We want to add a ready-built five-inch freestyle quadcopter to the catalogue, flown through goggles. It's for club pilots and small drone schools who crash a lot and mend things themselves. Call it 400 a year, mid-priced: it can cost more than a beginner's kit, but nobody pays for jewellery. We sell it without propellers, battery or straps. If someone wrecks an arm, they should be able to swap it at the field with hex keys and no soldering, and I want few different spares on the shelf.

It has to lift a six-cell pack (22.2 V) of up to 250 g plus an action camera of up to 160 g, both on top, and pull out of a dive at 10 g with them. Full thrust should be at least five times the loaded weight. Keep it under 500 g as we sell it, and it must go into a carry case with 300 x 200 x 80 mm of room inside. A 100 N upward knock at any motor mustn't leave it bent, nor must a 50 g crash with the pack pulling on one strap. The pilot's camera tilts from level to 45 degrees, with no propeller in the middle 100 degrees of the picture's width.

Stick to what pilots can buy anywhere: 127 mm propellers on M5 shafts, motors with M3 screws on a 16 mm circle, control boards on the 30.5 mm square with M3, a 40 mm square video transmitter on the same square with M2, a 19 mm wide camera with M2 side holes, an XT60 battery plug and 20 mm straps. It only flies in dry weather, but expect grass and dust. Everything else is up to you.

**Design reasoning**

**What it has to survive**

Flying is the mild case. I budget 377 g for the craft, but to be safe I size the thrust for about 850 g with pack, action camera and propellers, which is 8.3 N. The 410 g payload in a 10 g pull-out presses on the top with 40 N. Crashes set the structure: 100 N up at a motor, and 0.25 kg x 50 x 9.81 = 123 N, call it 125 N, on one strap.

**Where the four propellers go**

The picture decides the plan. With the motors on a square and a 249 mm diagonal, the front discs leave only about 70 degrees clear from a lens at the nose. So I swing the front arms out to 20.5 degrees from straight across, and keep the rear ones at 45. The front motors then stand 222 mm apart and the rear ones 183 mm. From the lens, the front discs begin about 55 degrees off the axis, so 110 degrees are clear. More spread would widen that, but the arm tips already span 266 mm of the case's 300.

Front and rear motors are 146 mm apart, which leaves 19 mm between 127 mm discs. The propellers turn at about the top plate's level, so they must also miss the body. Each motor stands 73 mm from its outer arm screw. Less the 63.5 mm disc and the plate's 4.5 mm lobe, 5 mm remains.

**Arms that come off**

One lower plate with four arms cut in it saves screws, but a bent arm then scraps the plate and strips the craft. I use four separate arms, alike and symmetrical, so one spare fits every corner. Each lies on the bottom plate, held by two M3 screws from below, 19 mm apart. The inner hole is an open fork: undo the motor's screws, take the outer screw out, slacken the inner one, and the arm slides away. The motor stays on its leads and moves to the new arm.

A clamping plate over the roots would add weight. Instead the 8.5 mm feet of spool-shaped standoffs press on the arms, and the top plate reaches out over all eight spools. The two plates, 22 mm apart, form a box. A 100 N knock puts 100 x 92 / 19 = 484 N on the outer screw, which has 8 mm of thread in its spool.

The front arms lie nearly across the flight direction, so a head-on hit bends them backwards. A brace under the nose joins both front motor pads and makes a triangle with each arm. Four 3 mm spacers fill the step between brace and arm. They are pressed into the brace, so they don't fall out in the grass when an arm is changed.

**Aluminium or carbon**

Carbon laminate would be lighter, and it springs back where metal stays bent. I take 7075-T6 (500 MPa yield, 72 GPa) because it takes threads for the board screws and can be pocketed, and the mass limit allows it. At 400 sets a year I mill all four kinds of piece from sheet. A laser or water jet would cut the outlines, but not the pockets underneath.

The arm is 5 mm thick with a 10 mm shank. Its weakest section is where the shank's pocket starts, 57 mm from the motor: 5,700 N mm on a section modulus of 29.6 mm³ gives about 190 MPa. The pocket widens towards the motor as the moment falls. A solid 4 mm arm would bend nearly twice as far as a solid 5 mm one. The bottom plate is 3 mm and the top plate 2 mm, with 0.9 mm left over their pockets.

**The 22 mm between the plates**

The board stack sets this height. Speed controller, flight controller, grommets, spacers and nuts reach 20.6 mm above the deck, so a 20 mm gap would fail. The M3 x 25 stack screws end level with the top plate's underside, where four pockets give them 1.1 mm. The spools are 17 mm long and stand on 5 mm arms; nose and tail have 22 mm standoffs. All are turned from 6061-T6.

The camera hangs between the nose standoffs in two TPU brackets, whose 4.8 mm sleeves stretch over 5 mm knurled posts. The lens edge sweeps a 14.2 mm radius, but the pivot is only 11 mm below the top plate. For steep angles the brackets slide 3.7 mm down, and the case dips into a window in the bottom plate. A second TPU piece holds the video antenna at the tail. The printers at hand don't take TPU, so both are moulded, each in a tool with one side action. The receiver antenna's holder is clamped by the tail screws and would work loose in soft plastic, so it is printed in PA12.

**Thrust and current**

I choose 2306 motors of 1950 KV, which give 4.9 mN m per ampere. Less 1 A of idle current, 20 A gives 0.09 N m and 40 A gives 0.19 N m. I take 15 N of thrust at that peak, near 31,000 rpm. A loaded hover needs 2.1 N a motor, so about 0.19 x 2.1 / 15 = 0.027 N m, under a third of the steady rating. The bell runs on two 4 x 9 x 4 mm bearings, and a screw in the shaft's end holds it against the thrust.

At 20 A a motor and 57% duty the pack gives about 45 A; the plug carries 60 A. The controller limits short peaks to 160 A, within the plug's 180 A.

**Leads, assembly and repair**

Motor leads run along the arm's edge under tape and are soldered to the speed controller. The 12 AWG battery leads pass one by one through a 4 mm way in the top plate into a 10 mm hole, which a grommet then fills. So the plate comes off with the leads still soldered. A tie below the grommet takes a pull before the solder does; it is cut when the plate has to come off.

Board screws go into the bottom plate first, then the arms with spools and motors, the brace and the posts. Next come speed controller, receiver, flight controller, video unit and camera. The craft is tested open, and the top plate slides in from the tail.

**Check against the brief**

- Case: met, at 266 x 179 x 72 mm in 300 x 200 x 80 mm.
- Under 500 g: met by estimate, at 423 g. That misses my own 377 g budget, because the aluminium weighs more than I allowed; 46 g must come out, or the budget must rise, before release.
- Payload: lifted with thrust to spare. The 10 g pull-out is missed at full load, as 60 N of thrust on 8.3 N of weight gives about 7 g. The top plate is laid out for the 40 N of 10 g all the same; to be tested. Ten g would take 83 N of thrust and, as power grows with thrust to the power 1.5, about 160 x (83 / 60)^1.5 = 260 A, past the XT60's 180 A peak and more than a 250 g pack can give. So before release the brief's 10 g must come down to 7 g at full load, which is for the buyer to decide; the model below doesn't have this change yet and still has the top plate laid out for 10 g.
- Thrust: 60 / 8.3 = 7 times the loaded weight by calculation; to be tested.
- 100 N knock: the arm has a factor of 2.6 to yield. The plates and joints are to be tested.
- 50 g strap load: I estimate 150 MPa in the top plate; to be tested.
- Camera: met, with about 110 degrees clear and tilt past 45. At steep tilts the top plate comes into the picture.
- Arm change: met with hex keys, no soldering and one kind of arm. The tape must be cut and renewed.
- Standard units: met, with 127 mm propellers on M5, motors on 16 mm, boards on 30.5 mm, a 40 mm video unit, a 19 mm camera, an XT60 and strap slots at least 27.5 mm long. The arms' slots also take a 19 mm motor circle, but the brace holds the front motors to 16.
- Dry weather, grass and dust: the control boards are open to the air and unsealed. They need lacquer like the receiver's, but the model doesn't give them any yet; to be tested in use.
- 400 a year: these processes suit it. Price: not costed; milling, moulds and bought units have to be priced first.

Some weak spots stay open. A heavy crash leaves an arm bent, for which the brief asks a swap at the field. The tail stands on two cable ties, which will wear, so the dipole holder has to get feet deeper than the ties. There is no fuse or switch, only the plug and the disarm command; the buyer must say if that suits schools. I estimate the frame's lowest vibration at 135 Hz, which the rotors pass at 8,100 rpm, so the gyro's filtering needs a flight test.

design.py (build123d, millimetres) builds the pieces and their assembly, and ends with product, the parts list, where each made piece names the folder of its shop programs. Its other words: bodies: what moves as one, the first standing still; joins: how the copies of a body hold; joints: a tree, each at 0 in the pose drawn; after: joints that move first; holds_by: the pair that keeps a setting, or hand, or load; stops: copies that meet at the end of a range; cables: drawn only; order: each copy with the way it comes from, and how far; show: about six seconds of the product at work; carries: the load of its use; yearly: how many are made in a year; spec: the ratings, loads, sizes and flows of such a product; drives: what moves each axis; tools: tool points with their payload; balances: it walks, flies, swims or balances. Part 1 of 2:

FILE: design.py
"""Five-inch freestyle FPV quadcopter on a braced deadcat frame, built up without propellers, battery and straps.

The nose points to -y and the craft's left side to +x.
"""
import math

from build123d import *


# ---- Materials
PLATE = "aluminium 7075-T6"
SOFT = "TPU"  # 95 Shore A; the printers don't take it, so the soft mounts are moulded
PRINTED = "PA12"  # the dipole holder is clamped by two frame screws, which urethane would let go slack

# ---- Heights
BRACE_T, BOTTOM_T, ARM_T, TOP_T = 5, 3, 5, 2
SPOOL_L = 17
STANDOFF_L = SPOOL_L + ARM_T
BRACE_Z = 3  # the craft stands on the heads of the brace's screws and on the dipole's ties
BOTTOM_Z = BRACE_Z + BRACE_T
DECK = BOTTOM_Z + BOTTOM_T
ARM_TOP = DECK + ARM_T
ROOF = ARM_TOP + SPOOL_L
TOP = ROOF + TOP_T
EDGE = 0.4  # chamfer on the upper edge of every plate
CORNER = 1.2  # corners of routed windows
M2, M3, M5 = 2, 3, 5
M2_CLEAR, M3_CLEAR = 2.2, 3.2
M2_CORE, M3_CORE, BUTTON_HEAD = 1.6, 2.5, 1.65
LEAD_IN = 0.3  # chamfer on each screw hole, on the side where the screw enters


def along(point, angle, distance):
    return point[0] + distance * math.cos(math.radians(angle)), point[1] + distance * math.sin(math.radians(angle))


def both(*points):
    """Each point on the left side, and its twin on the right."""
    return [(side * x, *rest) for x, *rest in points for side in (1, -1)]


def square(pitch, y):
    return both((pitch / 2, y - pitch / 2), (pitch / 2, y + pitch / 2))


# ---- Layout of the left side
ARM_REACH, ARM_PITCH = 92, 19  # from the inner arm screw to the motor, and to the outer arm screw
FRONT_ROOT, FRONT_ANGLE = (25, -23.8), -20.5
REAR_ROOT, REAR_ANGLE = (26.6, 23.8), 45
FRONT_LOBE, REAR_LOBE = along(FRONT_ROOT, FRONT_ANGLE, ARM_PITCH), along(REAR_ROOT, REAR_ANGLE, ARM_PITCH)
FRONT_MOTOR, REAR_MOTOR = along(FRONT_ROOT, FRONT_ANGLE, ARM_REACH), along(REAR_ROOT, REAR_ANGLE, ARM_REACH)
NOSE_POST, TAIL_POST = (13.8, -54), (13.2, 88.2)
SPOOLS = both(FRONT_ROOT, FRONT_LOBE, REAR_ROOT, REAR_LOBE)
POSTS = both(NOSE_POST, TAIL_POST)
MOTOR_PCD, MOTOR_PCD_WIDE = 16, 19  # the two standard M3 motor patterns
MOTOR_HOLES = [along((0, 0), turn, MOTOR_PCD / 2) for turn in (45, 135, 225, 315)]
BRACE_BOLTS = [along(FRONT_MOTOR, FRONT_ANGLE + turn, MOTOR_PCD / 2) for turn in (225, 45)]
STACK_Y, VIDEO_Y = 1.5, 58
STACK_PITCH, WHOOP_PITCH, MINI_PITCH = 30.5, 25.5, 20  # the three standard board patterns
STACK_HOLES, VIDEO_HOLES = square(STACK_PITCH, STACK_Y), square(STACK_PITCH, VIDEO_Y)

# ---- Plates. An outline runs anticlockwise round circles (x, y, radius); a negative radius is a hollow.
LEAD_Y, LEAD_HOLE, LEAD_WAY = -31.7, 10, 4  # the battery leads pass the way one by one, so the top plate comes off without unsoldering
TOP_LOBE, BOTTOM_LOBE = 4.5, 6.5
TOP_RIM = [(0, LEAD_Y, -LEAD_HOLE / 2), (LEAD_WAY / 2 + 1, -37.4, 1), (LEAD_WAY / 2 + 6, -45, 6), (3.5, -56.5, -6), (*NOSE_POST, TOP_LOBE), (32, -40.5, -6.5),
           (*FRONT_LOBE, TOP_LOBE), (45.7, -2, -22), (64, -1, -40), (*REAR_LOBE, TOP_LOBE), (28.3, 46, -7.8), (10.5, 76, 10),
           (*TAIL_POST, TOP_LOBE), (3, 87, -5.3)]
STRAP_SLOTS = [((19.5, STACK_Y), 27.5, 3.6), ((16.6, 52), 28, 3)]  # middle, length, width: for 20 mm webbing
MOUNT_HOLE, MOUNT_HOLE_D = (17.7, -32), 3.5  # for an action camera's mount
HEX_FLATS, HEX_PITCH, HEX_FIRST, HEX_COUNT = 8, 10.2, 31.6, 5
HEX_ROW = HEX_PITCH * math.sin(math.radians(60))
HEX_FIELD = [(18.4, 20), (18.4, 82.6), (10, 82.6), (4, 76.6)]  # the last cells are cut short at this line
NOSE_BUMPS = [(1, -69.6, -3), (6.5, -66, 3)]
TAIL_EAR, TAIL_EAR_R = (22.4, 88.5), 4.8
TAIL_NOTCH = [(3.6, TAIL_EAR[1] + TAIL_EAR_R - 1, 1), (0, 93, -2)]
BOTTOM_RIM = [*NOSE_BUMPS, (20, -67.2, -9), (*NOSE_POST, 5.2), (32.5, -44.5, -10), (*FRONT_LOBE, BOTTOM_LOBE), (38.5, -1, -18),
              (*REAR_LOBE, BOTTOM_LOBE), (28, 46, -6), (32, 74, -10), (*TAIL_EAR, TAIL_EAR_R), *TAIL_NOTCH]
BOTTOM_HOLES = [(SPOOLS + POSTS, M3_CLEAR), (STACK_HOLES, M3), (VIDEO_HOLES, M2)]  # the boards' screws stand in tapped holes as studs
CAMERA_WINDOW = [(0, -48.3, 10), (7.2, -53, 3), (9, -31, 1.5)]
VENTS, VENT_D = [(0, STACK_Y), (0, VIDEO_Y)], 18  # under the boards
TIE_SLOT, TIE_SLOT_L, TIE_SLOT_W = (3.3, 87.3), 5, 2.6  # wide enough for the router
BRACE_END = 4
BRACE_RIM = [*NOSE_BUMPS, (13, -72, -4), (*BRACE_BOLTS[0], BRACE_END), (*BRACE_BOLTS[1], BRACE_END), (96, -46.5, -10),
             (27, -53.5, -6.5), (NOSE_POST[0] + 1.4, NOSE_POST[1], 5), (4.5, -54, -5.2)]

# ---- Arm, with the motor at its origin and the root toward -x
SHANK_W, ROOT_W, ROOT_END = 10, 13, ARM_REACH + 4
ARM_RIM = [(1 - ROOT_END, 1 - ROOT_W / 2, 1), (-73, 3 - ROOT_W / 2, 3), (-66.5, -5 - SHANK_W / 2, -5), (-29, -25 - SHANK_W / 2, -25),
           (-8, -5.5, 6), (0.8, -11.3, -3), (6.2, -6.2, 4.2), (20.5, -1.3, 2)]
ARM_FORK = [(1 - ROOT_END, M3_CLEAR / 2 + 1, 1), (-ARM_REACH, 0, -M3_CLEAR / 2), (1 - ROOT_END, -M3_CLEAR / 2 - 1, 1)]  # open inner slot
ARM_HOLES = [(ARM_PITCH - ARM_REACH, 0), *MOTOR_HOLES]
GUARD_WINDOW = [(12, -2.9, 1.6), (18.6, 0, 1.6), (12, 2.9, 1.6)]
SHAFT_RELIEF = 7
TAPE_FROM, TAPE_TO, TAPE_T = -66.2, -31, 0.2

FLOOR, ARM_FLOOR = 0.9, 1  # what stays above a pocket
POCKET_R = 1.7
ARM_POCKETS = [[(-87, -4), (-79, -2.4)],  # halves about the arm's centre line
               [(-57, -1.8), (-40, -2.8)],  # the shank's walls thicken with the bending moment
               [(-38.8, -2.9), (-26, -3.3), (-10.5, -8.4), (-10, -3.5), (-5, -2)]]
BRACE_POCKETS = [[(4.5, -67.2), (22, -66.1), (22, -60.8), (18, -58), (11.5, -58), (4.5, -61.2)], [(23.2, -66.1), (60, -64.3), (60, -59.6), (23.2, -61.4)],
                 [(61.2, -64.2), (99.5, -62.3), (99.5, -57.5), (61.2, -59.5)], [(108.8, -60.1), (115.5, -57), (113.4, -52.2), (106.7, -55.3)]]
TOP_POCKETS = [[(0.8, -24.5), (20, -24.5), (20, -14.8), (15.5, -11.2), (15.5, 0.7), (0.8, 0.7)],  # the stack's screws end under these two
               [(0.8, 2.3), (15.5, 2.3), (15.5, 13), (18, 17.5), (21.5, 19), (21.5, 34), (15, 34), (12, 30.5), (6.5, 30), (4.5, 25.5), (0.8, 25.5)],
               [(4, -46), (8.5, -50.5), (18.5, -49.5), (24.5, -35.5), (14, -35.5), (14, -26), (7, -26), (7, -35), (4, -39)]]
BOTTOM_BAYS = [[(11, -64.5), (9.5, -60)],  # left halves
               [(20.5, -27.8), (20.5, -18.7)],
               [(11.5, -14.3), (12.5, -10.8), (16, -9), (16, 12), (12.5, 13.8), (11.5, 17.3)],
               [(21.5, 21.8), (23, 28.5), (31, 32), (33, 38.3), (20, 38), (13.5, 39.8), (10.5, 42)],
               [(10.5, 43.5), (13.5, 45.7), (20.2, 45.7), (20.2, 70.3), (13.5, 70.3), (10.5, 72.5)],
               [(10.5, 74), (13.5, 76.2), (20, 76.2), (22.5, 83.3)]]
BOTTOM_POCKETS = [[(12, -50), (18.5, -50), (21.5, -39), (27, -32.5), (12, -29.5)], [(28, -30.5), (36.5, -32.5), (39.5, -25), (30.5, -20.5)]]

# ---- Turned pieces
SPOOL_D, SPOOL_WAIST, SPOOL_FLANGE, SPOOL_CONE = 8.5, 5, 2.2, 2
STANDOFF_D, STANDOFF_THREAD = 5, 10  # diamond knurled, M3 in both ends
SPACER_D = 7  # fills the bottom plate's thickness between brace and arm
SPIGOT_SEAT, SPIGOT_SEAT_L, SPIGOT_L = 5, 3, 2  # each spacer is pressed into a reamed seat in the brace
SPIGOT_D = SPIGOT_SEAT + 0.03
BREAK = 0.3  # chamfer on turned ends and mouths

# ---- Mounts
SLEEVE_H, DRAFT = 8, 1
SLEEVE_BORE, SLEEVE_D = STANDOFF_D - 0.2, 8  # closed, and stretched 4% over its knurled standoff: it slides under about 50 N
CAMERA_W, CAMERA_TILT = 19, 20  # micro camera standard, M2 side holes
CAMERA_PIVOT = (0, -46.7, DECK + STANDOFF_L / 2)
CAMERA_OUTLET, SENSOR_W = (5.9, 4), 12  # the cable lies flat under the back and leaves at the left edge, so tilting twists it and doesn't fold it
EAR_T, EAR_SEAT, EAR_SINK_D = 4, 2.5, 4.2
EAR_FACE, EAR_REACH = CAMERA_W / 2 - NOSE_POST[0], CAMERA_PIVOT[1] - NOSE_POST[1]
MAST_Y, MAST_LEAN, MAST_D = 98.9, 6, 2.8
MAST_TIE_Z = ROOF - 2.5
MAST_CORE_W, MAST_CORE_Y = 8, 95.6  # the tie runs round this pillar and the stalk, and its head lies under the cap
HOLDER_CAP = [(7, TAIL_POST[1]), (10, 95.4), (4, MAST_Y - 0.2)]
HOLDER_PLAN = [(6.3, MAST_CORE_Y), (9.1, 94.1), (12.9, 91), (14.2, 92), *HOLDER_CAP[1:]]  # a band that gives to the posts' pitch
TIE_W, TIE_T, TIE_HEAD = 2.5, 1, 4.6
DIPOLE_Y, DIPOLE_D, DIPOLE_TIE_X = 98.5, 4.5, 17
DIPOLE_Z = TIE_T + DIPOLE_D / 2 + 0.1
CRADLE_W, CRADLE_FROM, CRADLE_TO = 41, DIPOLE_Y - 4.2, DIPOLE_Y - 0.8
CRADLE_TAB, CRADLE_TAB_W = 3, 9  # under the tail screws
PEG_H, PEG_PLAY = 1.5, 0.4  # two pegs locate it in the bottom plate's slots
COAX_NOTCH = 8

# ---- Motor, 2306, 1950 KV
BELL_D, BELL_FOOT, BELL_SEAM, BELL_RIM, PROP_SEAT, SHAFT_TOP = 27.9, 6.6, 13.5, 14.8, 18.2, 31.7
HUB_D, SPOKES = 10, 5
STATOR_D, STATOR_H, STATOR_Z, TEETH, TOOTH_W = 23, 6, 7, 12, 1.6
COIL_T = 0.9  # the winding's depth all round a tooth
SPOKE_UNDERSIDE = [(4, 15.2), (BELL_D / 2 - 1.2, BELL_SEAM + 0.6)]  # one turned cone under all spokes, which runs clear of the coils
POLES, AIR_GAP, FLUX_WALL = 14, 0.25, 0.9
TUBE_D, TUBE_TOP, FOOT_D, FOOT_H = 10.6, 14, 5.6, 3.6
BEARING_BORE, BEARING_D, BEARING_W, BEARING_Z = 4, 9, 4, (3.5, 10)
SHAFT_END, SHAFT_WASHER_T, THREAD_FROM = 2.5, 0.5, 24.4  # M5 propeller shaft, for hubs of 6.5 to 7.5
NUT_Z, NUT_H = 26.7, 5.5
PHASE_D, PHASE_PITCH, PHASE_X, PHASE_Z, SLEEVE_END = 1.7, 1.75, -8.6, 1.3, -19

# ---- Electronics
PCB_T, NUT_M3_H, STACK_SPACER = 1.6, 2.4, 2
ESC_W, ESC_L, ESC_FLANGE = 43, 40, 3
FC_W, FC_FLANGE = 37, 2.3
GROMMET_D, GROMMET_NECK = 6, 4
ESC_Z = DECK + NUT_M3_H + ESC_FLANGE
SPACER_Z = ESC_Z + PCB_T + ESC_FLANGE
FC_Z = SPACER_Z + STACK_SPACER + FC_FLANGE
PAD_PITCH, PAD_X, PAD_H = 5.2, 19.9, 2
PAD_YS = [STACK_Y + (k - 2.5) * PAD_PITCH for k in range(6)]
BATTERY_PAD, BATTERY_PAD_H = (4, STACK_Y - 17.5), 3.6
SOCKET_H, SOCKET_L, WIRE_Z, WIRE_D = 2.9, 4.2, 1.6, 0.8  # JST SH, 1 mm pitch, 28 AWG
VIDEO_W, VIDEO_SPACER, VIDEO_PLATE = 40, 4, 2.2
VIDEO_Z = DECK + VIDEO_SPACER
VIDEO_PCB_Z = VIDEO_Z + VIDEO_PLATE
VIDEO_LID_Z = VIDEO_PCB_Z + PCB_T
VIDEO_FIN, FIN_PITCH, CAMERA_SOCKET_Y = 2.3, 2.2, -9
RECEIVER_AT, RECEIVER_L, RECEIVER_W, RECEIVER_PCB, FOAM_T = (-1, 31.5), 20, 11, 1, 1
RECEIVER_Z = DECK + FOAM_T
COAX_SOCKET, COAX_PIN, COAX_PIN_H = (-7.8, -3), 2, 1.2  # U.FL, on the receiver
LEAD_D, LEAD_BEND = 3.8, 11.5  # 12 AWG, thin-walled silicone
LEAD_TIE_TILT = 17  # the leads' tie sits so far round their bend, under the grommet
GROMMET_FLANGE = 2
XT60_PIN, XT60_CUPS, XT60_BACK, XT60_L = 3.6, 8, 12, 27.5  # the XT60 standard's contacts stand 7.2 apart
XT60_W, XT60_T, PIN_D = 15.6, 8.1, 3.5
CAN_D, CAN_L, CAN_LEG, CAN_PITCH = 8.2, 14, 0.6, 3.5  # the capacitor lies on the plug's flat side, and makes the sleeve's hump
CAN_Y, SHRINK_T = (XT60_T + CAN_D) / 2, 0.5
XT60_AT, XT60_WAY, XT60_UP = (-8, 5, TOP + 26), (-0.05, 0.85, -0.5), (-0.17, 0, 1)


def mirrored(half):
    """A whole outline from its left half."""
    return half + [(-x, *rest) for x, *rest in half[::-1] if x]


def outline(circles):
    """The face inside a belt that runs round the circles: arcs, joined by their tangents."""
    pairs = zip(circles, circles[1:] + circles[:1])
    leave = [math.atan2(b[1] - a[1], b[0] - a[0]) - math.asin((b[2] - a[2]) / math.dist(a[:2], b[:2])) for a, b in pairs]
    arcs = []
    for k, (x, y, r) in enumerate(circles):
        way = math.copysign(1, r)
        turn = way * (way * (leave[k] - leave[k - 1]) % math.tau)
        arcs.append([(x + r * math.sin(leave[k - 1] + f * turn), y - r * math.cos(leave[k - 1] + f * turn)) for f in (0, 0.5, 1)])
    edges = []
    for arc, following in zip(arcs, arcs[1:] + arcs[:1]):
        edges += [Edge.make_three_point_arc(*arc), Edge.make_line(arc[2], following[0])]
    return Face(Wire(edges))


def upper_rim(builder):
    return builder.faces().sort_by(Axis.Z)[-1].outer_wire().edges()


def turned(*profile):
    """A solid of revolution about z, from its (radius, z) corners."""
    with BuildPart() as body:
        with BuildSketch(Plane.XZ):
            Polygon(*profile, align=None)
        revolve(axis=Axis.Z)
    return body.part


def ring(bore, outside, z0, z1):
    return turned((bore / 2, z0), (outside / 2, z0), (outside / 2, z1), (bore / 2, z1))


def pockets(depth, across=(), paired=()):
    """The room of an underside's pockets, from their corners; those that are paired have a twin on the right."""
    with BuildPart() as room:
        with BuildSketch() as plan:
            for corners in [*across, *paired, *[[(-x, y) for x, y in left[::-1]] for left in paired]]:
                Polygon(*corners, align=None)
            fillet(plan.vertices(), POCKET_R)
        extrude(amount=depth)
    return room.part


DOWN = Rot(180, 0, 0)
ON_FACE = (Align.CENTER, Align.CENTER, Align.MIN)
UNDER_FACE = (Align.CENTER, Align.CENTER, Align.MAX)


# ---------------------------------------------------------------- Routed pieces
def make_top_plate():
    last = HEX_FIRST + (HEX_COUNT - 1) * HEX_PITCH
    cells = [(0, HEX_FIRST + k * HEX_PITCH) for k in range(HEX_COUNT)]
    cells += both(*[(HEX_ROW, y + HEX_PITCH / 2) for _, y in cells], (2 * HEX_ROW, last))
    with BuildPart() as plate:
        with BuildSketch():
            add(outline(mirrored(TOP_RIM)))
        extrude(amount=TOP_T)
        chamfer(upper_rim(plate), EDGE)
        with BuildSketch() as honeycomb:
            with Locations(cells):
                RegularPolygon(HEX_FLATS / 2, 6, major_radius=False)
            Polygon(*mirrored(HEX_FIELD), align=None, mode=Mode.INTERSECT)
            fillet(honeycomb.vertices(), CORNER)
        extrude(amount=TOP_T, mode=Mode.SUBTRACT)
        with BuildSketch():
            for middle, length, width in STRAP_SLOTS:
                with Locations(both(middle)):
                    SlotOverall(length, width, rotation=90)
        extrude(amount=TOP_T, mode=Mode.SUBTRACT)
        add(pockets(TOP_T - FLOOR, paired=TOP_POCKETS), mode=Mode.SUBTRACT)
        with Locations([(*at, TOP_T) for at in SPOOLS + POSTS]):
            CounterSinkHole(M3_CLEAR / 2, M3_CLEAR / 2 + LEAD_IN, counter_sink_angle=90)
        with Locations(both(MOUNT_HOLE)):
            Hole(MOUNT_HOLE_D / 2)
    return plate.part


def make_bottom_plate():
    with BuildPart() as plate:
        with BuildSketch():
            add(outline(mirrored(BOTTOM_RIM)))
        extrude(amount=BOTTOM_T)
        chamfer(upper_rim(plate), EDGE)
        with BuildSketch():
            add(outline(mirrored(CAMERA_WINDOW)))
            with Locations(VENTS):
                Circle(VENT_D / 2)
            with Locations(both(TIE_SLOT)):
                SlotOverall(TIE_SLOT_L, TIE_SLOT_W, rotation=90)
        extrude(amount=BOTTOM_T, mode=Mode.SUBTRACT)
        add(pockets(BOTTOM_T - FLOOR, map(mirrored, BOTTOM_BAYS), BOTTOM_POCKETS), mode=Mode.SUBTRACT)
        for places, d in BOTTOM_HOLES:
            with Locations(places), Locations(DOWN):
                CounterSinkHole(d / 2, d / 2 + LEAD_IN, counter_sink_angle=90)
        with Locations(both(TAIL_EAR)):
            Hole(M3_CLEAR / 2)
        with Locations(square(MINI_PITCH, STACK_Y) + square(MINI_PITCH, VIDEO_Y)):
            Hole(M2_CLEAR / 2)
        with Locations((0, STACK_Y)), PolarLocations(WHOOP_PITCH / math.sqrt(2), 4):  # the 25.5 square stands on a corner
            Hole(M2_CLEAR / 2)
    return plate.part


def make_arm():
    with BuildPart() as arm:
        with BuildSketch():
            add(outline(ARM_RIM + [(x, -y, r) for x, y, r in ARM_RIM[::-1]] + ARM_FORK))
        extrude(amount=ARM_T)
        chamfer(upper_rim(arm), EDGE)
        with BuildSketch():
            add(outline(GUARD_WINDOW))
            with PolarLocations((MOTOR_PCD + MOTOR_PCD_WIDE) / 4, 4, 45):
                SlotCenterToCenter((MOTOR_PCD_WIDE - MOTOR_PCD) / 2, M3_CLEAR)
        extrude(amount=ARM_T, mode=Mode.SUBTRACT)
        add(pockets(ARM_T - ARM_FLOOR, [half + [(x, -y) for x, y in half[::-1]] for half in ARM_POCKETS]), mode=Mode.SUBTRACT)
        Hole(SHAFT_RELIEF / 2)
        with Locations(ARM_HOLES), Locations(DOWN):
            CounterSinkHole(M3_CLEAR / 2, M3_CLEAR / 2 + LEAD_IN, counter_sink_angle=90)
    return arm.part


def make_front_brace():
    with BuildPart() as brace:
        with BuildSketch():
            add(outline(mirrored(BRACE_RIM)))
        extrude(amount=BRACE_T)
        chamfer(upper_rim(brace), EDGE)
        add(pockets(BRACE_T - ARM_FLOOR, paired=BRACE_POCKETS), mode=Mode.SUBTRACT)
        with Locations(both(NOSE_POST, *BRACE_BOLTS)), Locations(DOWN):
            CounterSinkHole(M3_CLEAR / 2, M3_CLEAR / 2 + LEAD_IN, counter_sink_angle=90)
        with Locations([(*at, BRACE_T) for at in both(*BRACE_BOLTS)]):
            CounterSinkHole(SPIGOT_SEAT / 2, SPIGOT_SEAT / 2 + LEAD_IN, SPIGOT_SEAT_L, 90)
    return brace.part


# ---------------------------------------------------------------- Turned pieces
def end_edges(builder):
    levels = builder.edges().filter_by(GeomType.CIRCLE).group_by(Axis.Z)
    return levels[0] + levels[-1]


def make_spool_standoff():
    half = [(M3 / 2, 0), (SPOOL_D / 2, 0), (SPOOL_D / 2, SPOOL_FLANGE), (SPOOL_WAIST / 2, SPOOL_FLANGE + SPOOL_CONE)]
    with BuildPart() as spool:
        with BuildSketch(Plane.XZ):
            Polygon(*half, *[(r, SPOOL_L - z) for r, z in half[::-1]], align=None)  # tapped M3 through
        revolve(axis=Axis.Z)
        chamfer(end_edges(spool), BREAK)
    return spool.part


def make_long_standoff():
    with BuildPart() as standoff:
        Cylinder(STANDOFF_D / 2, STANDOFF_L, align=ON_FACE)
        Hole(M3_CORE / 2)
        with Locations((0, 0, 0), (0, 0, STANDOFF_L - STANDOFF_THREAD)):
            Cylinder(M3 / 2, STANDOFF_THREAD, align=ON_FACE, mode=Mode.SUBTRACT)
        chamfer(end_edges(standoff), BREAK)
    return standoff.part


def make_brace_spacer():
    with BuildPart() as spacer:
        Cylinder(SPACER_D / 2, BOTTOM_T, align=ON_FACE)
        Cylinder(SPIGOT_D / 2, BOTTOM_T + SPIGOT_L, align=ON_FACE)
        Hole(M3_CLEAR / 2)
        chamfer(end_edges(spacer), BREAK)
    return spacer.part


# ---------------------------------------------------------------- Mounts
def mouths(builder, bore):
    return builder.edges().filter_by(GeomType.CIRCLE).filter_by(lambda edge: math.isclose(edge.radius, bore / 2))


def make_camera_bracket():
    """About its standoff, at the pivot's height; turned over, it serves the other side."""
    with BuildPart() as bracket:
        with BuildSketch():
            Circle(SLEEVE_D / 2)
        extrude(amount=SLEEVE_H / 2, both=True, taper=DRAFT)
        with BuildSketch(Plane.YZ.offset(EAR_FACE)):
            with Locations((EAR_REACH / 2, 0)):
                Rectangle(EAR_REACH, SLEEVE_H)
            with Locations((EAR_REACH, 0)):
                Circle(SLEEVE_H / 2)
        extrude(amount=EAR_T)
        with Locations(Plane.YZ.offset(EAR_FACE + EAR_T)), Locations((EAR_REACH, 0)):
            CounterBoreHole(M2_CLEAR / 2, EAR_SINK_D / 2, EAR_T - EAR_SEAT)
        Hole(SLEEVE_BORE / 2)
        chamfer(mouths(bracket, SLEEVE_BORE), BREAK)
    return bracket.part


MAST = Location((0, MAST_Y, MAST_TIE_Z), (-MAST_LEAN, 0, 0))


def mast_loop():
    """What the mast tie encloses: the holder's pillar and the stalk."""
    return outline(mirrored([(MAST_CORE_W / 2 - 1, MAST_CORE_Y + 1, 1), (0, MAST_Y - 0.1, MAST_D / 2)]))


def make_antenna_holder():
    """In place under the top plate, whose underside is its z = 0."""
    with BuildPart() as holder:
        with BuildSketch():
            Polygon(*mirrored(HOLDER_PLAN), align=None)
        extrude(amount=-SLEEVE_H, taper=DRAFT)
        with BuildSketch(), Locations(both(TAIL_POST)):
            Circle(SLEEVE_D / 2)
        extrude(amount=-SLEEVE_H, taper=DRAFT)
        with BuildSketch():
            Polygon(*mirrored(HOLDER_CAP), align=None)
        extrude(amount=TOP_T)
        with Locations(both(TAIL_POST)):
            Hole(SLEEVE_BORE / 2)
        chamfer(mouths(holder, SLEEVE_BORE), BREAK)
        with BuildSketch(Plane.XY.offset(MAST_TIE_Z - ROOF)):
            with Locations((0, MAST_CORE_Y)):
                Rectangle(MAST_CORE_W + 4 * TIE_T, MAST_CORE_W)
            add(mast_loop(), mode=Mode.SUBTRACT)
        extrude(amount=TIE_W / 2 + 0.5, both=True, mode=Mode.SUBTRACT)  # two windows for the cable tie
        with Locations(Pos(0, 0, -ROOF) * MAST):
            Cylinder(MAST_D / 2, 3 * SLEEVE_H, mode=Mode.SUBTRACT)
    return holder.part


def make_dipole_holder():
    """In place under the bottom plate, whose underside is its z = 0."""
    with BuildPart() as holder:
        with BuildSketch():
            with Locations((0, TAIL_POST[1])):
                SlotCenterToCenter(2 * TAIL_POST[0], CRADLE_TAB_W)
            with Locations((0, (TAIL_POST[1] + CRADLE_TO) / 2)):
                Rectangle(2 * TAIL_POST[0], CRADLE_TO - TAIL_POST[1])
        extrude(amount=-CRADLE_TAB)
        with Locations((0, (CRADLE_FROM + CRADLE_TO) / 2)):
            Box(CRADLE_W, CRADLE_TO - CRADLE_FROM, BOTTOM_Z - TIE_T, align=UNDER_FACE)
        with Locations(both((DIPOLE_TIE_X, (CRADLE_FROM + CRADLE_TO) / 2))):
            Box(TIE_W + 0.6, CRADLE_TO - CRADLE_FROM, TIE_T, align=UNDER_FACE, mode=Mode.SUBTRACT)  # grooves for the cable ties
        with Locations((0, DIPOLE_Y, DIPOLE_Z - BOTTOM_Z)):
            Cylinder(DIPOLE_D / 2, CRADLE_W, rotation=(0, 90, 0), mode=Mode.SUBTRACT)
        with Locations((0, CRADLE_TO)):
            Box(COAX_NOTCH, 3, 2 * CRADLE_TAB, mode=Mode.SUBTRACT)  # the coax rises here
        with BuildSketch(), Locations(both(TIE_SLOT)):
            SlotOverall(TIE_SLOT_L - PEG_PLAY, TIE_SLOT_W - PEG_PLAY, rotation=90)
        extrude(amount=PEG_H)
        chamfer(holder.edges().group_by(Axis.Z)[-1], BREAK)
        with Locations(both(TAIL_POST)):
            Hole(M3_CLEAR / 2)
    return holder.part


# ---------------------------------------------------------------- The motor, a bought unit
def make_motor_base():
    seat, shoulder = BEARING_D / 2, BEARING_D / 2 - 0.5
    with BuildPart() as base:
        add(turned((seat, 0), (TUBE_D / 2 + 0.5, 0), (TUBE_D / 2 + 0.5, STATOR_Z), (TUBE_D / 2, STATOR_Z), (TUBE_D / 2, TUBE_TOP), (seat, TUBE_TOP),
                   (seat, BEARING_Z[1]), (shoulder, BEARING_Z[1]), (shoulder, BEARING_Z[0] + BEARING_W), (seat, BEARING_Z[0] + BEARING_W)))
        with BuildSketch():
            with PolarLocations(MOTOR_PCD / 2, 4, 45):
                Circle(FOOT_D / 2)
                with Locations((-1.6, 0)):
                    Rectangle(3.2, FOOT_D - 1)
                Circle(M3 / 2, mode=Mode.SUBTRACT)
        extrude(amount=FOOT_H)
    return base.part


def make_stator_core():
    with BuildPart() as core:
        with BuildSketch(Plane.XY.offset(STATOR_Z)):
            Circle(STATOR_D / 2)
            Circle(STATOR_D / 2 - 0.8, mode=Mode.SUBTRACT)
            with PolarLocations(STATOR_D / 2, TEETH, 180 / TEETH):
                Rectangle(3, 1.3, mode=Mode.SUBTRACT)  # slot openings between the shoes
            with PolarLocations(8.5, TEETH):
                Rectangle(5, TOOTH_W)
            Circle(6.5)
            Circle(TUBE_D / 2, mode=Mode.SUBTRACT)
        extrude(amount=STATOR_H)
    return core.part


def make_stator_winding():
    """Twelve coils, wound AabBCcaABbcC and joined in delta underneath, with three tails."""
    with BuildPart() as coil:
        with BuildSketch(Plane.YZ.offset(6.7)):
            RectangleRounded(TOOTH_W + 2 * COIL_T, STATOR_H + 2 * COIL_T, COIL_T)
        extrude(amount=3.8)
        chamfer(coil.edges().group_by(Axis.X)[-1], 0.4)
        Box(STATOR_D, TOOTH_W, STATOR_H, mode=Mode.SUBTRACT)
    with BuildPart() as winding:
        with Locations((0, 0, STATOR_Z + STATOR_H / 2)), PolarLocations(0, TEETH):
            add(coil.part)
        add(ring(15, 19.2, STATOR_Z - 1.7, STATOR_Z - COIL_T + 0.3))
        with Locations([(PHASE_X + 0.3, k * PHASE_PITCH, PHASE_Z - 0.6) for k in (-1, 0, 1)]):
            Cylinder(0.6, STATOR_Z - 0.8 - PHASE_Z, align=ON_FACE)
    return winding.part


def make_lead_sleeve():
    with BuildPart() as sleeve:
        with BuildSketch(Plane.YZ.offset(SLEEVE_END)), Locations((0, PHASE_Z)):
            SlotCenterToCenter(2 * PHASE_PITCH, 2 * PHASE_Z)
            SlotCenterToCenter(2 * PHASE_PITCH, PHASE_D + 0.2, mode=Mode.SUBTRACT)
        extrude(amount=PHASE_X + 0.3 - SLEEVE_END)
        with Locations([(PHASE_X + 0.3, k * PHASE_PITCH) for k in (-1, 0, 1)]):
            Hole(0.6)
    return sleeve.part


def make_bearing_outer():
    return turned((3.7, 0), (BEARING_D / 2, 0), (BEARING_D / 2, BEARING_W), (3.7, BEARING_W), (3.7, BEARING_W - 0.3), (2.85, BEARING_W - 0.3), (2.85, 0.3), (3.7, 0.3))


def make_bearing_inner():
    return ring(BEARING_BORE, 5.6, 0, BEARING_W)


def make_bell():
    r = BELL_D / 2
    with BuildPart() as upper:  # five raised spokes, swept one way
        with BuildSketch(), PolarLocations(0, SPOKES):
            Polygon((1, 0.6), (6, 1.7), (r, 2.4), (r, 3.6), (1, 4.4), align=None)
        extrude(amount=PROP_SEAT)
        add(turned(*SPOKE_UNDERSIDE, (r - 0.4, BELL_SEAM + 0.6), (r - 0.4, BELL_RIM), (r - 1.6, BELL_RIM + 1.2), (4, PROP_SEAT - 0.3)), mode=Mode.INTERSECT)
    with BuildPart() as lower:  # five lower spokes that branch from them the other way
        with BuildSketch(), PolarLocations(0, SPOKES):
            Polygon((4.4, 2.5), (5.6, 2.5), (5.6, r), (4.4, r), align=None)
        extrude(amount=PROP_SEAT)
        add(turned(*SPOKE_UNDERSIDE, (r - 0.6, BELL_SEAM + 0.6), (r - 0.6, BELL_RIM - 0.1), (r - 2.4, BELL_RIM + 0.5), (4, 16.4)), mode=Mode.INTERSECT)
    with BuildPart() as bell:
        add(turned((r - 1.5, BELL_SEAM), (r - 0.15, BELL_SEAM), (r, BELL_SEAM + 0.15), (r, BELL_RIM - 0.4), (r - 0.5, BELL_RIM), (r - 1.5, BELL_RIM)))
        add(turned((BEARING_BORE / 2, TUBE_TOP), (2.8, TUBE_TOP), (2.8, TUBE_TOP + 0.6), (HUB_D / 2, TUBE_TOP + 0.8), (HUB_D / 2, PROP_SEAT), (BEARING_BORE / 2, PROP_SEAT)))
        add(upper.part)
        add(lower.part)
        with Locations((0, 0, PROP_SEAT)), PolarLocations(4.2, 20):
            Box(2.2, 0.45, 0.4, mode=Mode.SUBTRACT)  # teeth that grip the propeller
        add(ring(7.9, 8.6, PROP_SEAT - 0.2, PROP_SEAT), mode=Mode.SUBTRACT)
    return bell.part


def make_flux_ring():
    return ring(BELL_D - 2 * FLUX_WALL, BELL_D, BELL_FOOT, BELL_SEAM)


def make_magnet():
    with BuildPart() as magnet:
        with BuildSketch(Plane.XZ):
            inner, outer = STATOR_D / 2 + AIR_GAP, BELL_D / 2 - FLUX_WALL
            Polygon((inner, STATOR_Z), (outer, STATOR_Z), (outer, BELL_SEAM), (inner, BELL_SEAM), align=None)
        revolve(axis=Axis.Z, revolution_arc=0.8 * 360 / POLES)
    return magnet.part


def make_motor_shaft():
    """Hollow, with M3 in its lower end and M5 for the propeller nut."""
    r, stud = BEARING_BORE / 2, M5 / 2
    return turned((M3 / 2, SHAFT_END), (r, SHAFT_END), (r, PROP_SEAT), (stud, PROP_SEAT), (stud, THREAD_FROM - 1.2), (stud - 0.45, THREAD_FROM - 0.9),
                  (stud - 0.45, THREAD_FROM - 0.4), (stud, THREAD_FROM), (stud, SHAFT_TOP - 0.5), (stud - 0.5, SHAFT_TOP), (1, SHAFT_TOP), (1, SHAFT_END + 6), (M3 / 2, SHAFT_END + 6))


def make_preload_ring():
    with BuildPart() as o_ring:
        Torus(BEARING_BORE / 2 + 0.5, 0.55)
    return o_ring.part


# ---------------------------------------------------------------- Standard parts
def make_cap_screw(d, length):
    """ISO 4762."""
    head, key = {M2: (3.8, 1.5), M3: (5.5, 2.5)}[d]
    with BuildPart() as screw:
        add(turned((0, -length), (0.38 * d, -length), (d / 2, 0.12 * d - length), (d / 2, 0), (head / 2, 0), (head / 2, 0.9 * d), (head / 2 - 0.1 * d, d), (0, d)))
        with BuildSketch(Plane.XY.offset(d)):
            RegularPolygon(key / 2, 6, major_radius=False)
        extrude(amount=-0.55 * d, mode=Mode.SUBTRACT)
    return screw.part


def make_button_screw(length, flange=0):
    """ISO 7380, M3; with a flange, ISO 7380-2."""
    with BuildPart() as screw:
        with BuildSketch(Plane.XZ):
            with BuildLine():
                Polyline((1.2, BUTTON_HEAD), (0, BUTTON_HEAD), (0, -length), (1.15, -length), (M3 / 2, 0.35 - length), (M3 / 2, 0), (2.85, 0), (2.85, 0.25))
                ThreePointArc((2.85, 0.25), (2.15, 1.1), (1.2, BUTTON_HEAD))
            make_face()
        revolve(axis=Axis.Z)
        if flange:
            Cylinder(flange / 2, 0.6, align=ON_FACE)
        with BuildSketch(Plane.XY.offset(BUTTON_HEAD)):
            RegularPolygon(1, 6, major_radius=False)
        extrude(amount=-1, mode=Mode.SUBTRACT)
    return screw.part


def make_nut(d, flats, height, collar=0, flange=0):
    """A hexagon nut, with the collar of a nylon insert and a flange if it has them."""
    corner = flats / math.sqrt(3)
    with BuildPart() as nut:
        with BuildSketch():
            RegularPolygon(flats / 2, 6, major_radius=False)
        extrude(amount=height)
        cut = 0.6 * (corner - flats / 2)
        add(turned((0, 0), (flats / 2 - 0.02, 0), (corner + 0.02, cut), (corner + 0.02, height - cut), (flats / 2 - 0.02, height), (0, height)), mode=Mode.INTERSECT)
        if collar:
            add(turned((0, height), (0.475 * flats, height), (0.475 * flats, height + 0.6 * collar), (0.4 * flats, height + collar), (0.34 * flats, height + collar),
                       (0.34 * flats, height + 0.7 * collar), (0, height + 0.7 * collar)))
        if flange:
            add(turned((0, 0), (flange / 2 - 0.2, 0), (flange / 2, 0.2), (flange / 2, 0.8), (flats / 2 - 0.1, 1.5), (0, 1.5)))
        Hole(d / 2)
    return nut.part


def make_grommet(bore, neck, outside, panel, flange):
    """The panel lies from z = 0 up."""
    with BuildPart() as grommet:
        add(turned((bore / 2, -flange), (outside / 2, -flange), (outside / 2, 0), (neck / 2, 0), (neck / 2, panel), (outside / 2, panel),
                   (outside / 2, panel + flange), (bore / 2, panel + flange)))
        fillet(end_edges(grommet).group_by(SortBy.RADIUS)[-1], (outside - bore) / 4)
    return grommet.part


def make_tie(loop, head_at):
    """A 2.5 mm cable tie, drawn tight round the face that it encloses, with its tail cut off."""
    with BuildPart() as tie:
        with BuildSketch():
            add(loop)
            offset(amount=TIE_T)
        extrude(amount=TIE_W / 2, both=True)
        with Locations(head_at):
            Box(TIE_HEAD, 3.4, TIE_HEAD, align=(Align.CENTER, Align.MIN, Align.CENTER))
            with Locations((0, 2.2)):
                Box(TIE_HEAD + 0.4, TIE_T, TIE_W, mode=Mode.SUBTRACT)
        with BuildSketch():
            add(loop)
        extrude(amount=TIE_W, both=True, mode=Mode.SUBTRACT)
    return tie.part


def make_mast_tie():
    with BuildPart() as tie:
        add(make_tie(mast_loop(), Location((0, MAST_CORE_Y), 180)))
        with Locations(Pos(0, 0, -MAST_TIE_Z) * MAST):
            Cylinder(MAST_D / 2, 2 * TIE_W, mode=Mode.SUBTRACT)  # it hugs the stalk
    return tie.part


def make_dipole_tie():
    """In the (y, z) plane of the craft."""
    back, top = DIPOLE_Y + DIPOLE_D / 2, BOTTOM_Z - TIE_T
    loop = [(CRADLE_FROM, TIE_T), (DIPOLE_Y + 0.85, TIE_T), (back, DIPOLE_Z - 0.95), (back, DIPOLE_Z + 0.95), (CRADLE_TO + 0.5, top), (CRADLE_FROM, top)]
    return make_tie(Face(Wire.make_polygon(loop)), Location((CRADLE_TO, BOTTOM_Z - 0.4)))


def make_lead_tie():
    """A collar on the two battery leads: it bears on the grommet when they are pulled, which spares their solder joints."""
    with BuildSketch() as leads:
        SlotCenterToCenter(LEAD_D, LEAD_D)
    return make_tie(leads.face(), Location((-LEAD_D + 0.4, 0), 90))


def make_arm_tape():
    """Wound round the shank and the three leads that lie against its +y side."""
    width = SHANK_W + PHASE_D + 0.3
    with BuildPart() as tape:
        with BuildSketch(Plane.YZ), Locations(((width - SHANK_W) / 2, 0)):
            RectangleRounded(width + 2 * TAPE_T, ARM_T + 2 * TAPE_T + 0.2, 0.6)
        extrude(amount=(TAPE_TO - TAPE_FROM) / 2, both=True)
        Box(TAPE_TO - TAPE_FROM, SHANK_W, ARM_T, mode=Mode.SUBTRACT)
        with BuildSketch(Plane.YZ), Locations((width / 2 - 0.2, 0)):
            RectangleRounded(PHASE_D + 0.7, ARM_T + 0.2, 0.4)
        extrude(amount=TAPE_TO - TAPE_FROM, both=True, mode=Mode.SUBTRACT)
    return tape.part


# ---------------------------------------------------------------- Bought electronics
def chips(z, align, *parts):
    """Surface-mounted parts (x, y, width, length, height) on one face of a board."""
    with BuildPart() as mounted:
        for x, y, width, length, height in parts:
            with Locations((x, y, z)):
                Box(width, length, height, align=align)
    return mounted.part


def make_esc_board():
    """Four channels: 24 transistors, four gate drivers, four processors, ceramic capacitors and the shunt. Its parts are"""
    transistors = both(*[(14.2, (k - 2.5) * 3.7, 5, 3.3, 1) for k in range(6)])
    quarters = both((4.2, -4.2), (4.2, 4.2))
    with BuildPart() as board:
        with BuildSketch():
            RectangleRounded(ESC_W, ESC_L, 3)
            with Locations(square(STACK_PITCH, 0)):
                Circle(GROMMET_NECK / 2, mode=Mode.SUBTRACT)
        extrude(amount=PCB_T)
        add(chips(PCB_T, ON_FACE, *transistors, *[(*at, 4, 4, 0.9) for at in quarters], (0, -11, 6.3, 3.2, 0.8)))
        add(chips(0, UNDER_FACE, *transistors, *[(*at, 5, 5, 0.9) for at in quarters], *[((k - 3) * 2.8, 12, 2, 3.2, 1.6) for k in range(7)]))
    return board.part


def make_solder_joint(width, length, height):
    """A pad with the solder that holds its lead."""
    with BuildPart() as joint:
        Box(width, length, height, align=ON_FACE)
        fillet(joint.edges().group_by(Axis.Z)[-1] + joint.edges().filter_by(Axis.Z), 0.4 * min(width, length))
    return joint.part


def make_fc_board():
    """Processor, gyro, barometer and log memory on top."""
    with BuildPart() as board:
        with BuildSketch():
            RectangleRounded(FC_W, FC_W, 3)
            with Locations(square(STACK_PITCH, 0)):
                Circle(GROMMET_NECK / 2, mode=Mode.SUBTRACT)
        extrude(amount=PCB_T)
        add(chips(PCB_T, ON_FACE, (-3, 3, 10, 10, 1.4), (0, -7, 3, 3, 0.9), (7, -9, 2.5, 2, 0.9), (-11, -6, 6, 5, 0.9), (7, 3, 3.2, 2.5, 0.8),
                  (15.5, -1.5, 3, 3, 1.5), *[(16, -5 - 2 * k, 2, 1.2, 1) for k in range(3)], *[(-16, (k - 3) * 3, 2, 1.6, 0.8) for k in range(7)]))
        add(chips(0, UNDER_FACE, *both((4, -6, 4, 4, 2), (4, 0, 3, 3, 0.9)), (0, 6.5, 9.7, 4.4, 1)))
    return board.part


def make_usb_socket():
    """Micro-B; its mouth faces +x from the origin."""
    with BuildPart() as socket:
        with BuildSketch(Plane.YZ):
            Polygon(*mirrored([(2.9, 0), (3.75, 1), (3.75, 2.5)]), align=None)
        extrude(amount=-5)
        with BuildSketch(Plane.YZ):
            Polygon(*mirrored([(2.75, 0.3), (3.45, 1.1), (3.45, 2.2)]), align=None)
            with Locations((0, 1.5)):
                Rectangle(5, 0.6, mode=Mode.SUBTRACT)
        extrude(amount=-3.5, mode=Mode.SUBTRACT)
    return socket.part


def make_socket(ways):
    """JST SH side entry, on z = 0; its mouth faces +y from the origin. The cavity lies off centre, which keys the plug."""
    with BuildPart() as socket:
        Box(ways + 2, SOCKET_L, SOCKET_H, align=(Align.CENTER, Align.MAX, Align.MIN))
        with Locations((0, 0, 0.7)):
            Box(ways + 1, 3, 1.8, align=(Align.CENTER, Align.MAX, Align.MIN), mode=Mode.SUBTRACT)
    return socket.part


def make_plug(ways):
    """JST SH, as it sits in its socket."""
    with BuildPart() as plug:
        with Locations((0, 0, 0.7)):
            Box(ways + 1.04, 3, 1.8, align=(Align.CENTER, Align.MAX, Align.MIN))  # its side ribs grip the socket
        with Locations((0, 0, 0.2)):
            Box(ways + 2, 1.8, SOCKET_H - 0.3, align=(Align.CENTER, Align.MIN, Align.MIN))
        with Locations([(k - (ways - 1) / 2, 0, WIRE_Z) for k in range(ways)]):
            Box(WIRE_D, 10, WIRE_D, mode=Mode.SUBTRACT)  # a cavity for each crimped wire
    return plug.part


def make_capacitor():
    """On the plug, along z."""
    sealed, cup = XT60_L - CAN_L, XT60_BACK - 1
    with BuildPart() as can:
        with Locations((0, CAN_Y, sealed)):
            Cylinder(CAN_D / 2, CAN_L, align=ON_FACE)
        fillet(can.edges().filter_by(GeomType.CIRCLE), 0.6)
        for side in (1, -1):
            with BuildLine() as leg:
                FilletPolyline((side * CAN_PITCH / 2, CAN_Y, sealed + 1), (side * CAN_PITCH / 2, CAN_Y, cup), (side * XT60_PIN, PIN_D / 2, cup), radius=1)
            with BuildSketch(Plane.XY.offset(sealed + 1)), Locations((side * CAN_PITCH / 2, CAN_Y)):
                Circle(CAN_LEG / 2)
            sweep(path=leg.line)
        with Locations(both((XT60_PIN, PIN_D / 2, cup - 0.5))):
            Box(2.2, 1.2, 2.4)
        with Locations(both((XT60_PIN, 0))):
            Cylinder(PIN_D / 2, XT60_BACK, align=ON_FACE, mode=Mode.SUBTRACT)
    return can.part


def make_receiver():
    """Its board, with the shielded radio in the middle and the pin of the antenna's socket. It is"""
    with BuildPart() as receiver:
        add(make_block(RECEIVER_L, RECEIVER_W, RECEIVER_PCB))
        add(chips(RECEIVER_PCB, ON_FACE, (0, 0, 10, RECEIVER_W - 1, 2)))
        with Locations((*COAX_SOCKET, RECEIVER_PCB)):
            Cylinder(COAX_PIN / 2, COAX_PIN_H, align=ON_FACE)
    return receiver.part


def make_coax_plug():
    """U.FL, as it sits on its socket; the coax leaves along +y."""
    with BuildPart() as plug:
        Cylinder(1.45, 2.2, align=ON_FACE)
        with Locations((0, 0, 1.5)):
            Box(1.5, 3, 1.4, align=(Align.CENTER, Align.MIN, Align.CENTER))
        Cylinder(COAX_PIN / 2 - 0.02, COAX_PIN_H, align=ON_FACE, mode=Mode.SUBTRACT)
    return plug.part


VIDEO_SOCKETS = [(1, 7), (-1, -7)]  # side, and y from the unit's middle


def heat_sink(notches):
    """A finned cover of the video unit, standing on the board's face."""
    with BuildPart() as cover:
        with BuildSketch():
            RectangleRounded(VIDEO_W, VIDEO_W, 1)
        extrude(amount=VIDEO_PLATE)
        with BuildSketch(Plane.XY.offset(VIDEO_PLATE)):
            Rectangle(24, 23)
            with GridLocations(0, FIN_PITCH, 1, 11):
                Rectangle(VIDEO_W - 1.5, 1)
            with Locations((0, 14), (0, -14), (0, 16.2), (0, -16.2), (0, 18.4), (0, -18.4)):
                Rectangle(24, 1)
        extrude(amount=VIDEO_FIN)
        Box(VIDEO_W - 16, VIDEO_W - 16, 1.6, align=ON_FACE, mode=Mode.SUBTRACT)  # room for the chips
        with Locations(square(STACK_PITCH, 0)):
            Hole(M2_CLEAR / 2)
        for side, y in notches:
            with Locations((side * (VIDEO_W - SOCKET_L) / 2, y)):
                Box(SOCKET_L, 8.4, SOCKET_H, align=ON_FACE, mode=Mode.SUBTRACT)
    return cover.part


def make_video_lid():
    with BuildPart() as lid:
        add(heat_sink([]))
        with Locations((0, CAMERA_SOCKET_Y)):
            Box(12.4, 4.4, 3 * VIDEO_PLATE + 2 * VIDEO_FIN, mode=Mode.SUBTRACT)  # window for the camera cable's socket
    return lid.part


def make_video_base():
    return heat_sink([(side, -y) for side, y in VIDEO_SOCKETS])


def make_video_board():
    with BuildPart() as board:
        with BuildSketch():
            RectangleRounded(VIDEO_W - 0.4, VIDEO_W - 0.4, 1)
            with Locations(square(STACK_PITCH, 0)):
                Circle(M2_CLEAR / 2, mode=Mode.SUBTRACT)
            with Locations((0, VIDEO_W / 2)):
                Rectangle(6, 4)  # tongue for the antenna's socket
        extrude(amount=PCB_T)
        add(chips(PCB_T, ON_FACE, (0, 1, 10, 10, 1.6), (0, 9, 4, 4, 1.6)))
        add(chips(0, UNDER_FACE, (0, 0, 10, 10, 1.6)))
        add(chips(PCB_T, ON_FACE, (0, CAMERA_SOCKET_Y, 12, 4, VIDEO_PLATE + VIDEO_FIN + 2), (0, VIDEO_W / 2 + 1.1, 4, 1.8, 2)))  # sockets for camera and antenna
    return board.part


def make_block(width, length, height):
    with BuildPart() as block:
        with BuildSketch():
            RectangleRounded(width, length, 0.5)
        extrude(amount=height)
    return block.part


def make_camera_case():
    """About its pivot, looking along -y."""
    with BuildPart() as case:
        with BuildSketch(Plane.XZ.offset(-7.5)):
            RectangleRounded(CAMERA_W, CAMERA_W, 2)
        extrude(amount=10)
        chamfer(case.edges().group_by(Axis.Y)[0], 0.6)
        with BuildSketch(Plane.XZ.offset(2.5)):
            Circle(7.2)
        extrude(amount=1.5)
        with BuildSketch(Plane.XZ.offset(-6.3)):
            Rectangle(SENSOR_W, 16.5)  # room for the sensor board
        extrude(amount=7.3, mode=Mode.SUBTRACT)
        with BuildSketch(Plane.XZ):
            Circle(6)  # M12 lens mount
        extrude(amount=5, mode=Mode.SUBTRACT)
        with BuildSketch(Plane.YZ.offset(SENSOR_W / 2)), Locations(CAMERA_OUTLET):
            RectangleRounded(1.6, 3, 0.7)  # way out for the cable
        extrude(amount=CAMERA_W, mode=Mode.SUBTRACT)
        for side in (1, -1):
            with Locations(Plane(origin=(side * CAMERA_W / 2, 0, 0), z_dir=(side, 0, 0))):
                Hole(M2 / 2, 3.2)
    return case.part


def make_camera_lens():
    """Along z from the pivot, with its lock ring."""
    return turned((0, -1), (6, -1), (6, 4), (7, 4), (7, 5.2), (6, 5.2), (6, 5.6), (7.15, 6), (7.15, 12.2), (6.8, 12.5), (5.5, 12.5), (5.3, 11.3), (0, 11.3))


def make_lens_glass():
    with BuildPart() as glass:
        with BuildSketch(Plane.XZ):
            with BuildLine():
                Polyline((0, 12.5), (0, 11.3), (4.9, 11.3), (4.9, 11.5))
                TangentArc((0, 12.5), (4.9, 11.5), tangent=(1, 0))
            make_face()
        revolve(axis=Axis.Z)
    return glass.part

def make_video_antenna():
    """Along its stalk, from the tie."""
    with BuildPart() as antenna:
        stalk = MAST_D / 2
        add(turned((0, -7), (stalk, -7), (stalk, 25.6), (2.2, 27), (4.4, 27), (5.5, 28.8), (5.5, 41), (0, 41)))
        fillet(antenna.edges().filter_by(GeomType.CIRCLE).sort_by(Axis.Z)[-1], 1.6)
    return antenna.part


def make_dipole():
    """Along z: the moulded middle, two wires and their caps."""
    half = [(DIPOLE_D / 2, 20), (1.4, 21), (1.4, 23.5), (0.85, 24), (0.85, 61), (1.6, 61), (1.6, 73), (1.2, 74), (0, 74.4)]
    return turned(*[(r, -z) for r, z in half[::-1]], *half)


def make_xt60_sleeve():
    """Shrunk over the plug, its solder cups and the capacitor; along z from where the leads enter."""
    # z; half width, half thickness and corner of what lies inside; middle and radius of the hump
    rows = [(0, 4.9, 2.2, 2, 3, 2.2), (3, 5.4, 2.3, 2, 3, 2.4), (5, 7, 3.9, 2, 5, 3.2), (10, 7.9, 4.1, 0.8, 6.2, 3.6),
            (XT60_L - CAN_L, XT60_W / 2 + 0.4, XT60_T / 2 + 0.4, 1, CAN_Y, CAN_D / 2 + 0.3), (15.5, XT60_W / 2 + 0.1, XT60_T / 2 + 0.1, 0.3, CAN_Y, CAN_D / 2 + 0.02),
            (XT60_L, XT60_W / 2 + 0.1, XT60_T / 2 + 0.1, 0.3, CAN_Y, CAN_D / 2 + 0.02)]
    with BuildPart() as sleeve:
        for wall, mode in ((SHRINK_T, Mode.ADD), (0, Mode.SUBTRACT)):
            for z, x, y, corner, hump, radius in rows:
                with BuildSketch(Plane.XY.offset(z)):
                    add(outline(mirrored([(x - corner, corner - y, corner + wall), (x - corner, y - corner, corner + wall), (0, hump, radius + wall)])))
            loft(ruled=True, mode=mode)
    return sleeve.part


def xt60_section(wall):
    """XT60, keyed as its standard has it: plus on the flat side (+x), minus on the side with the two cut corners."""
    x, y, cut = XT60_W / 2 - wall, XT60_T / 2 - wall, 2.6 - 0.6 * wall
    return Face(Wire.make_polygon([(x, -y), (x, y), (cut - x, y), (-x, y - cut), (-x, cut - y), (cut - x, -y)]))


def make_xt60_housing():
    with BuildPart() as housing:
        with BuildSketch(Plane.XY.offset(XT60_BACK)):
            add(xt60_section(0))
        extrude(amount=XT60_L - XT60_BACK)
        with BuildSketch(Plane.XY.offset(XT60_L)):
            add(xt60_section(0.8))
        extrude(amount=-8, mode=Mode.SUBTRACT)
        with Locations(both((XT60_PIN, 0))):
            Hole(PIN_D / 2)
    return housing.part


def make_xt60_pin():
    return turned((0, XT60_CUPS), (PIN_D / 2, XT60_CUPS), (PIN_D / 2, XT60_L - 2), (1.2, XT60_L - 1.2), (0, XT60_L - 1.2))


# ---------------------------------------------------------------- Places
ROTORS = ["rear right", "front right", "rear left", "front left"]
SPIN = [-1, 1, 1, -1]  # +1 is anticlockwise from above
PARKED = [61, 16, 51, 59]
ARMS = [Location((side * x, y, DECK), angle if side > 0 else 180 - angle)
        for side in (-1, 1) for (x, y), angle in ((REAR_MOTOR, REAR_ANGLE), (FRONT_MOTOR, FRONT_ANGLE))]
LEAD_SIDE = [-1, 1, 1, -1]  # the leads take the front edge of a front arm and the rear edge of a rear arm
MOTORS = [arm * Pos(0, 0, ARM_T) for arm in ARMS]
BELLS = [Location(motor.position, angle) for motor, angle in zip(MOTORS, PARKED)]
MOTOR_BOLTS = [arm * Pos(*at) for arm in ARMS for at in MOTOR_HOLES]
PLAIN_BOLTS = [at for at in MOTOR_BOLTS if all(math.dist(tuple(at.position)[:2], shared) > 1 for shared in both(*BRACE_BOLTS))]
CAMERA = Location(CAMERA_PIVOT, (-CAMERA_TILT, 0, 0))
ESC_SOCKET = Pos(0, STACK_Y + ESC_L / 2 - 1, ESC_Z + PCB_T)
FC_SOCKET = Pos(0, STACK_Y + FC_W / 2, FC_Z) * Rot(0, 180, 0)  # underneath, over the speed controller's
FC_VIDEO_SOCKET, FC_RECEIVER_SOCKET = (Pos(x, STACK_Y + FC_W / 2, FC_Z + PCB_T) for x in (-7.5, 7.5))
RECEIVER = Pos(*RECEIVER_AT, RECEIVER_Z)
RECEIVER_SOCKET = RECEIVER * Pos(RECEIVER_L / 2, 2, RECEIVER_PCB) * Rot(0, 0, -90)
COAX_PLUG = RECEIVER * Pos(*COAX_SOCKET, RECEIVER_PCB)
VIDEO_SOCKET_AT = [Pos(side * VIDEO_W / 2, VIDEO_Y + y, VIDEO_PCB_Z) * Rot(0, 0, -90 * side) * Rot(0, 180, 0) for side, y in VIDEO_SOCKETS]
VIDEO_TOP = VIDEO_LID_Z + VIDEO_PLATE + VIDEO_FIN
XT60 = Location(Plane(origin=XT60_AT, z_dir=XT60_WAY, x_dir=Vector(XT60_UP).cross(Vector(XT60_WAY))))
LEAD_BEND_AT = Pos(0, LEAD_Y + LEAD_BEND, ROOF - 1)
LEAD_TIE = LEAD_BEND_AT * Rot(LEAD_TIE_TILT, 0, 0) * Pos(0, -LEAD_BEND, 0)

if __name__ == "__main__":
    arm, tape, spool, standoff, spacer, bracket = make_arm(), make_arm_tape(), make_spool_standoff(), make_long_standoff(), make_brace_spacer(), make_camera_bracket()
    short_screw, brace_screw, video_screw, camera_screw = make_cap_screw(M3, 8), make_cap_screw(M3, 16), make_cap_screw(M2, 16), make_cap_screw(M2, 5)
    long_screw, tail_screw, stack_screw, shaft_screw = make_button_screw(16), make_button_screw(12, 6.9), make_button_screw(25), make_button_screw(5)
    stack_nut, video_nut, prop_nut = make_nut(M3, 5.5, NUT_M3_H), make_nut(M2, 4, 1.6, 0.6), make_nut(M5, 8, NUT_H - 1.3, 1.3, 10.8)
    stack_spacer, video_spacer = ring(M3_CLEAR, 6, 0, STACK_SPACER), ring(M2_CLEAR, 4, 0, VIDEO_SPACER)
    esc_grommet, fc_grommet = (make_grommet(M3, GROMMET_NECK, GROMMET_D, PCB_T, flange) for flange in (ESC_FLANGE, FC_FLANGE))
    base, core, winding, sleeve, outer, inner = make_motor_base(), make_stator_core(), make_stator_winding(), make_lead_sleeve(), make_bearing_outer(), make_bearing_inner()
    bell, flux_ring, magnet, shaft, o_ring, shaft_washer = make_bell(), make_flux_ring(), make_magnet(), make_motor_shaft(), make_preload_ring(), ring(M3, 6.5, -SHAFT_WASHER_T, 0)
    motor_pad, battery_pad, dipole_tie, pin = make_solder_joint(3.2, 3.4, PAD_H), make_solder_joint(5, 5, BATTERY_PAD_H), make_dipole_tie(), make_xt60_pin()
    socket_8, plug_8, socket_6, plug_6, socket_4, plug_4 = make_socket(8), make_plug(8), make_socket(6), make_plug(6), make_socket(4), make_plug(4)
    assembly = Compound(children=[
        Pos(0, 0, BOTTOM_Z) * make_bottom_plate(),  # Bottom plate-1
        Pos(0, 0, ROOF) * make_top_plate(),  # Top plate-1
        Pos(0, 0, BRACE_Z) * make_front_brace(),  # Front brace-1
        *[at * arm for at in ARMS],  # Arm
        *[Pos(*at, ARM_TOP) * spool for at in SPOOLS],  # Spool standoff
        *[Pos(*at, DECK) * standoff for at in POSTS],  # Long standoff
        *[Pos(*at, DECK) * DOWN * spacer for at in both(*BRACE_BOLTS)],  # Brace spacer
        *[Pos(*at, CAMERA_PIVOT[2]) * Rot(0, turn, 0) * bracket for at, turn in zip(both(NOSE_POST), (0, 180))],  # Camera bracket
        Pos(0, 0, ROOF) * make_antenna_holder(),  # Antenna holder-1
        Pos(0, 0, BOTTOM_Z) * make_dipole_holder(),  # Dipole holder-1
        *[Pos(*at, TOP) * short_screw for at in SPOOLS],  # Top screw
        *[Pos(*at, TOP) * short_screw for at in POSTS],  # Black top screw
        *[Pos(*at, BOTTOM_Z) * DOWN * long_screw for at in SPOOLS],  # Arm screw
        *[Pos(*at, BRACE_Z) * DOWN * long_screw for at in both(NOSE_POST)],  # Nose screw
        *[Pos(*at, BOTTOM_Z - CRADLE_TAB) * DOWN * tail_screw for at in both(TAIL_POST)],  # Tail screw
        *[at * DOWN * short_screw for at in PLAIN_BOLTS],  # Motor screw
        *[Pos(*at, BRACE_Z) * DOWN * brace_screw for at in both(*BRACE_BOLTS)],  # Brace screw
        *[at * base for at in MOTORS],  # Motor base
        *[at * core for at in MOTORS],  # Stator core
        *[at * winding for at in MOTORS],  # Stator winding
        *[at * sleeve for at in MOTORS],  # Lead sleeve
        *[at * Pos(0, 0, z) * outer for at in MOTORS for z in BEARING_Z],  # Bearing outer ring
        *[at * Pos(0, 0, z) * inner for at in BELLS for z in BEARING_Z],  # Bearing inner ring
        *[at * bell for at in BELLS],  # Bell
        *[at * flux_ring for at in BELLS],  # Flux ring
        *[at * Rot(0, 0, k * 360 / POLES) * magnet for at in BELLS for k in range(POLES)],  # Rotor magnet
        *[at * shaft for at in BELLS],  # Motor shaft
        *[at * Pos(0, 0, (SHAFT_END + BEARING_Z[0]) / 2) * o_ring for at in BELLS],  # Preload ring
        *[at * Pos(0, 0, SHAFT_END) * shaft_washer for at in BELLS],  # Shaft washer
        *[at * Pos(0, 0, SHAFT_END - SHAFT_WASHER_T) * DOWN * shaft_screw for at in BELLS],  # Shaft screw
        *[at * Pos(0, 0, NUT_Z) * prop_nut for at in BELLS],  # Propeller nut
        *[at * Pos((TAPE_FROM + TAPE_TO) / 2, 0, ARM_T / 2) * Rot(0, 0, 90 - 90 * side) * tape for at, side in zip(ARMS, LEAD_SIDE)],  # Arm tape
        *[Pos(*at, BOTTOM_Z) * DOWN * stack_screw for at in STACK_HOLES],  # Stack screw
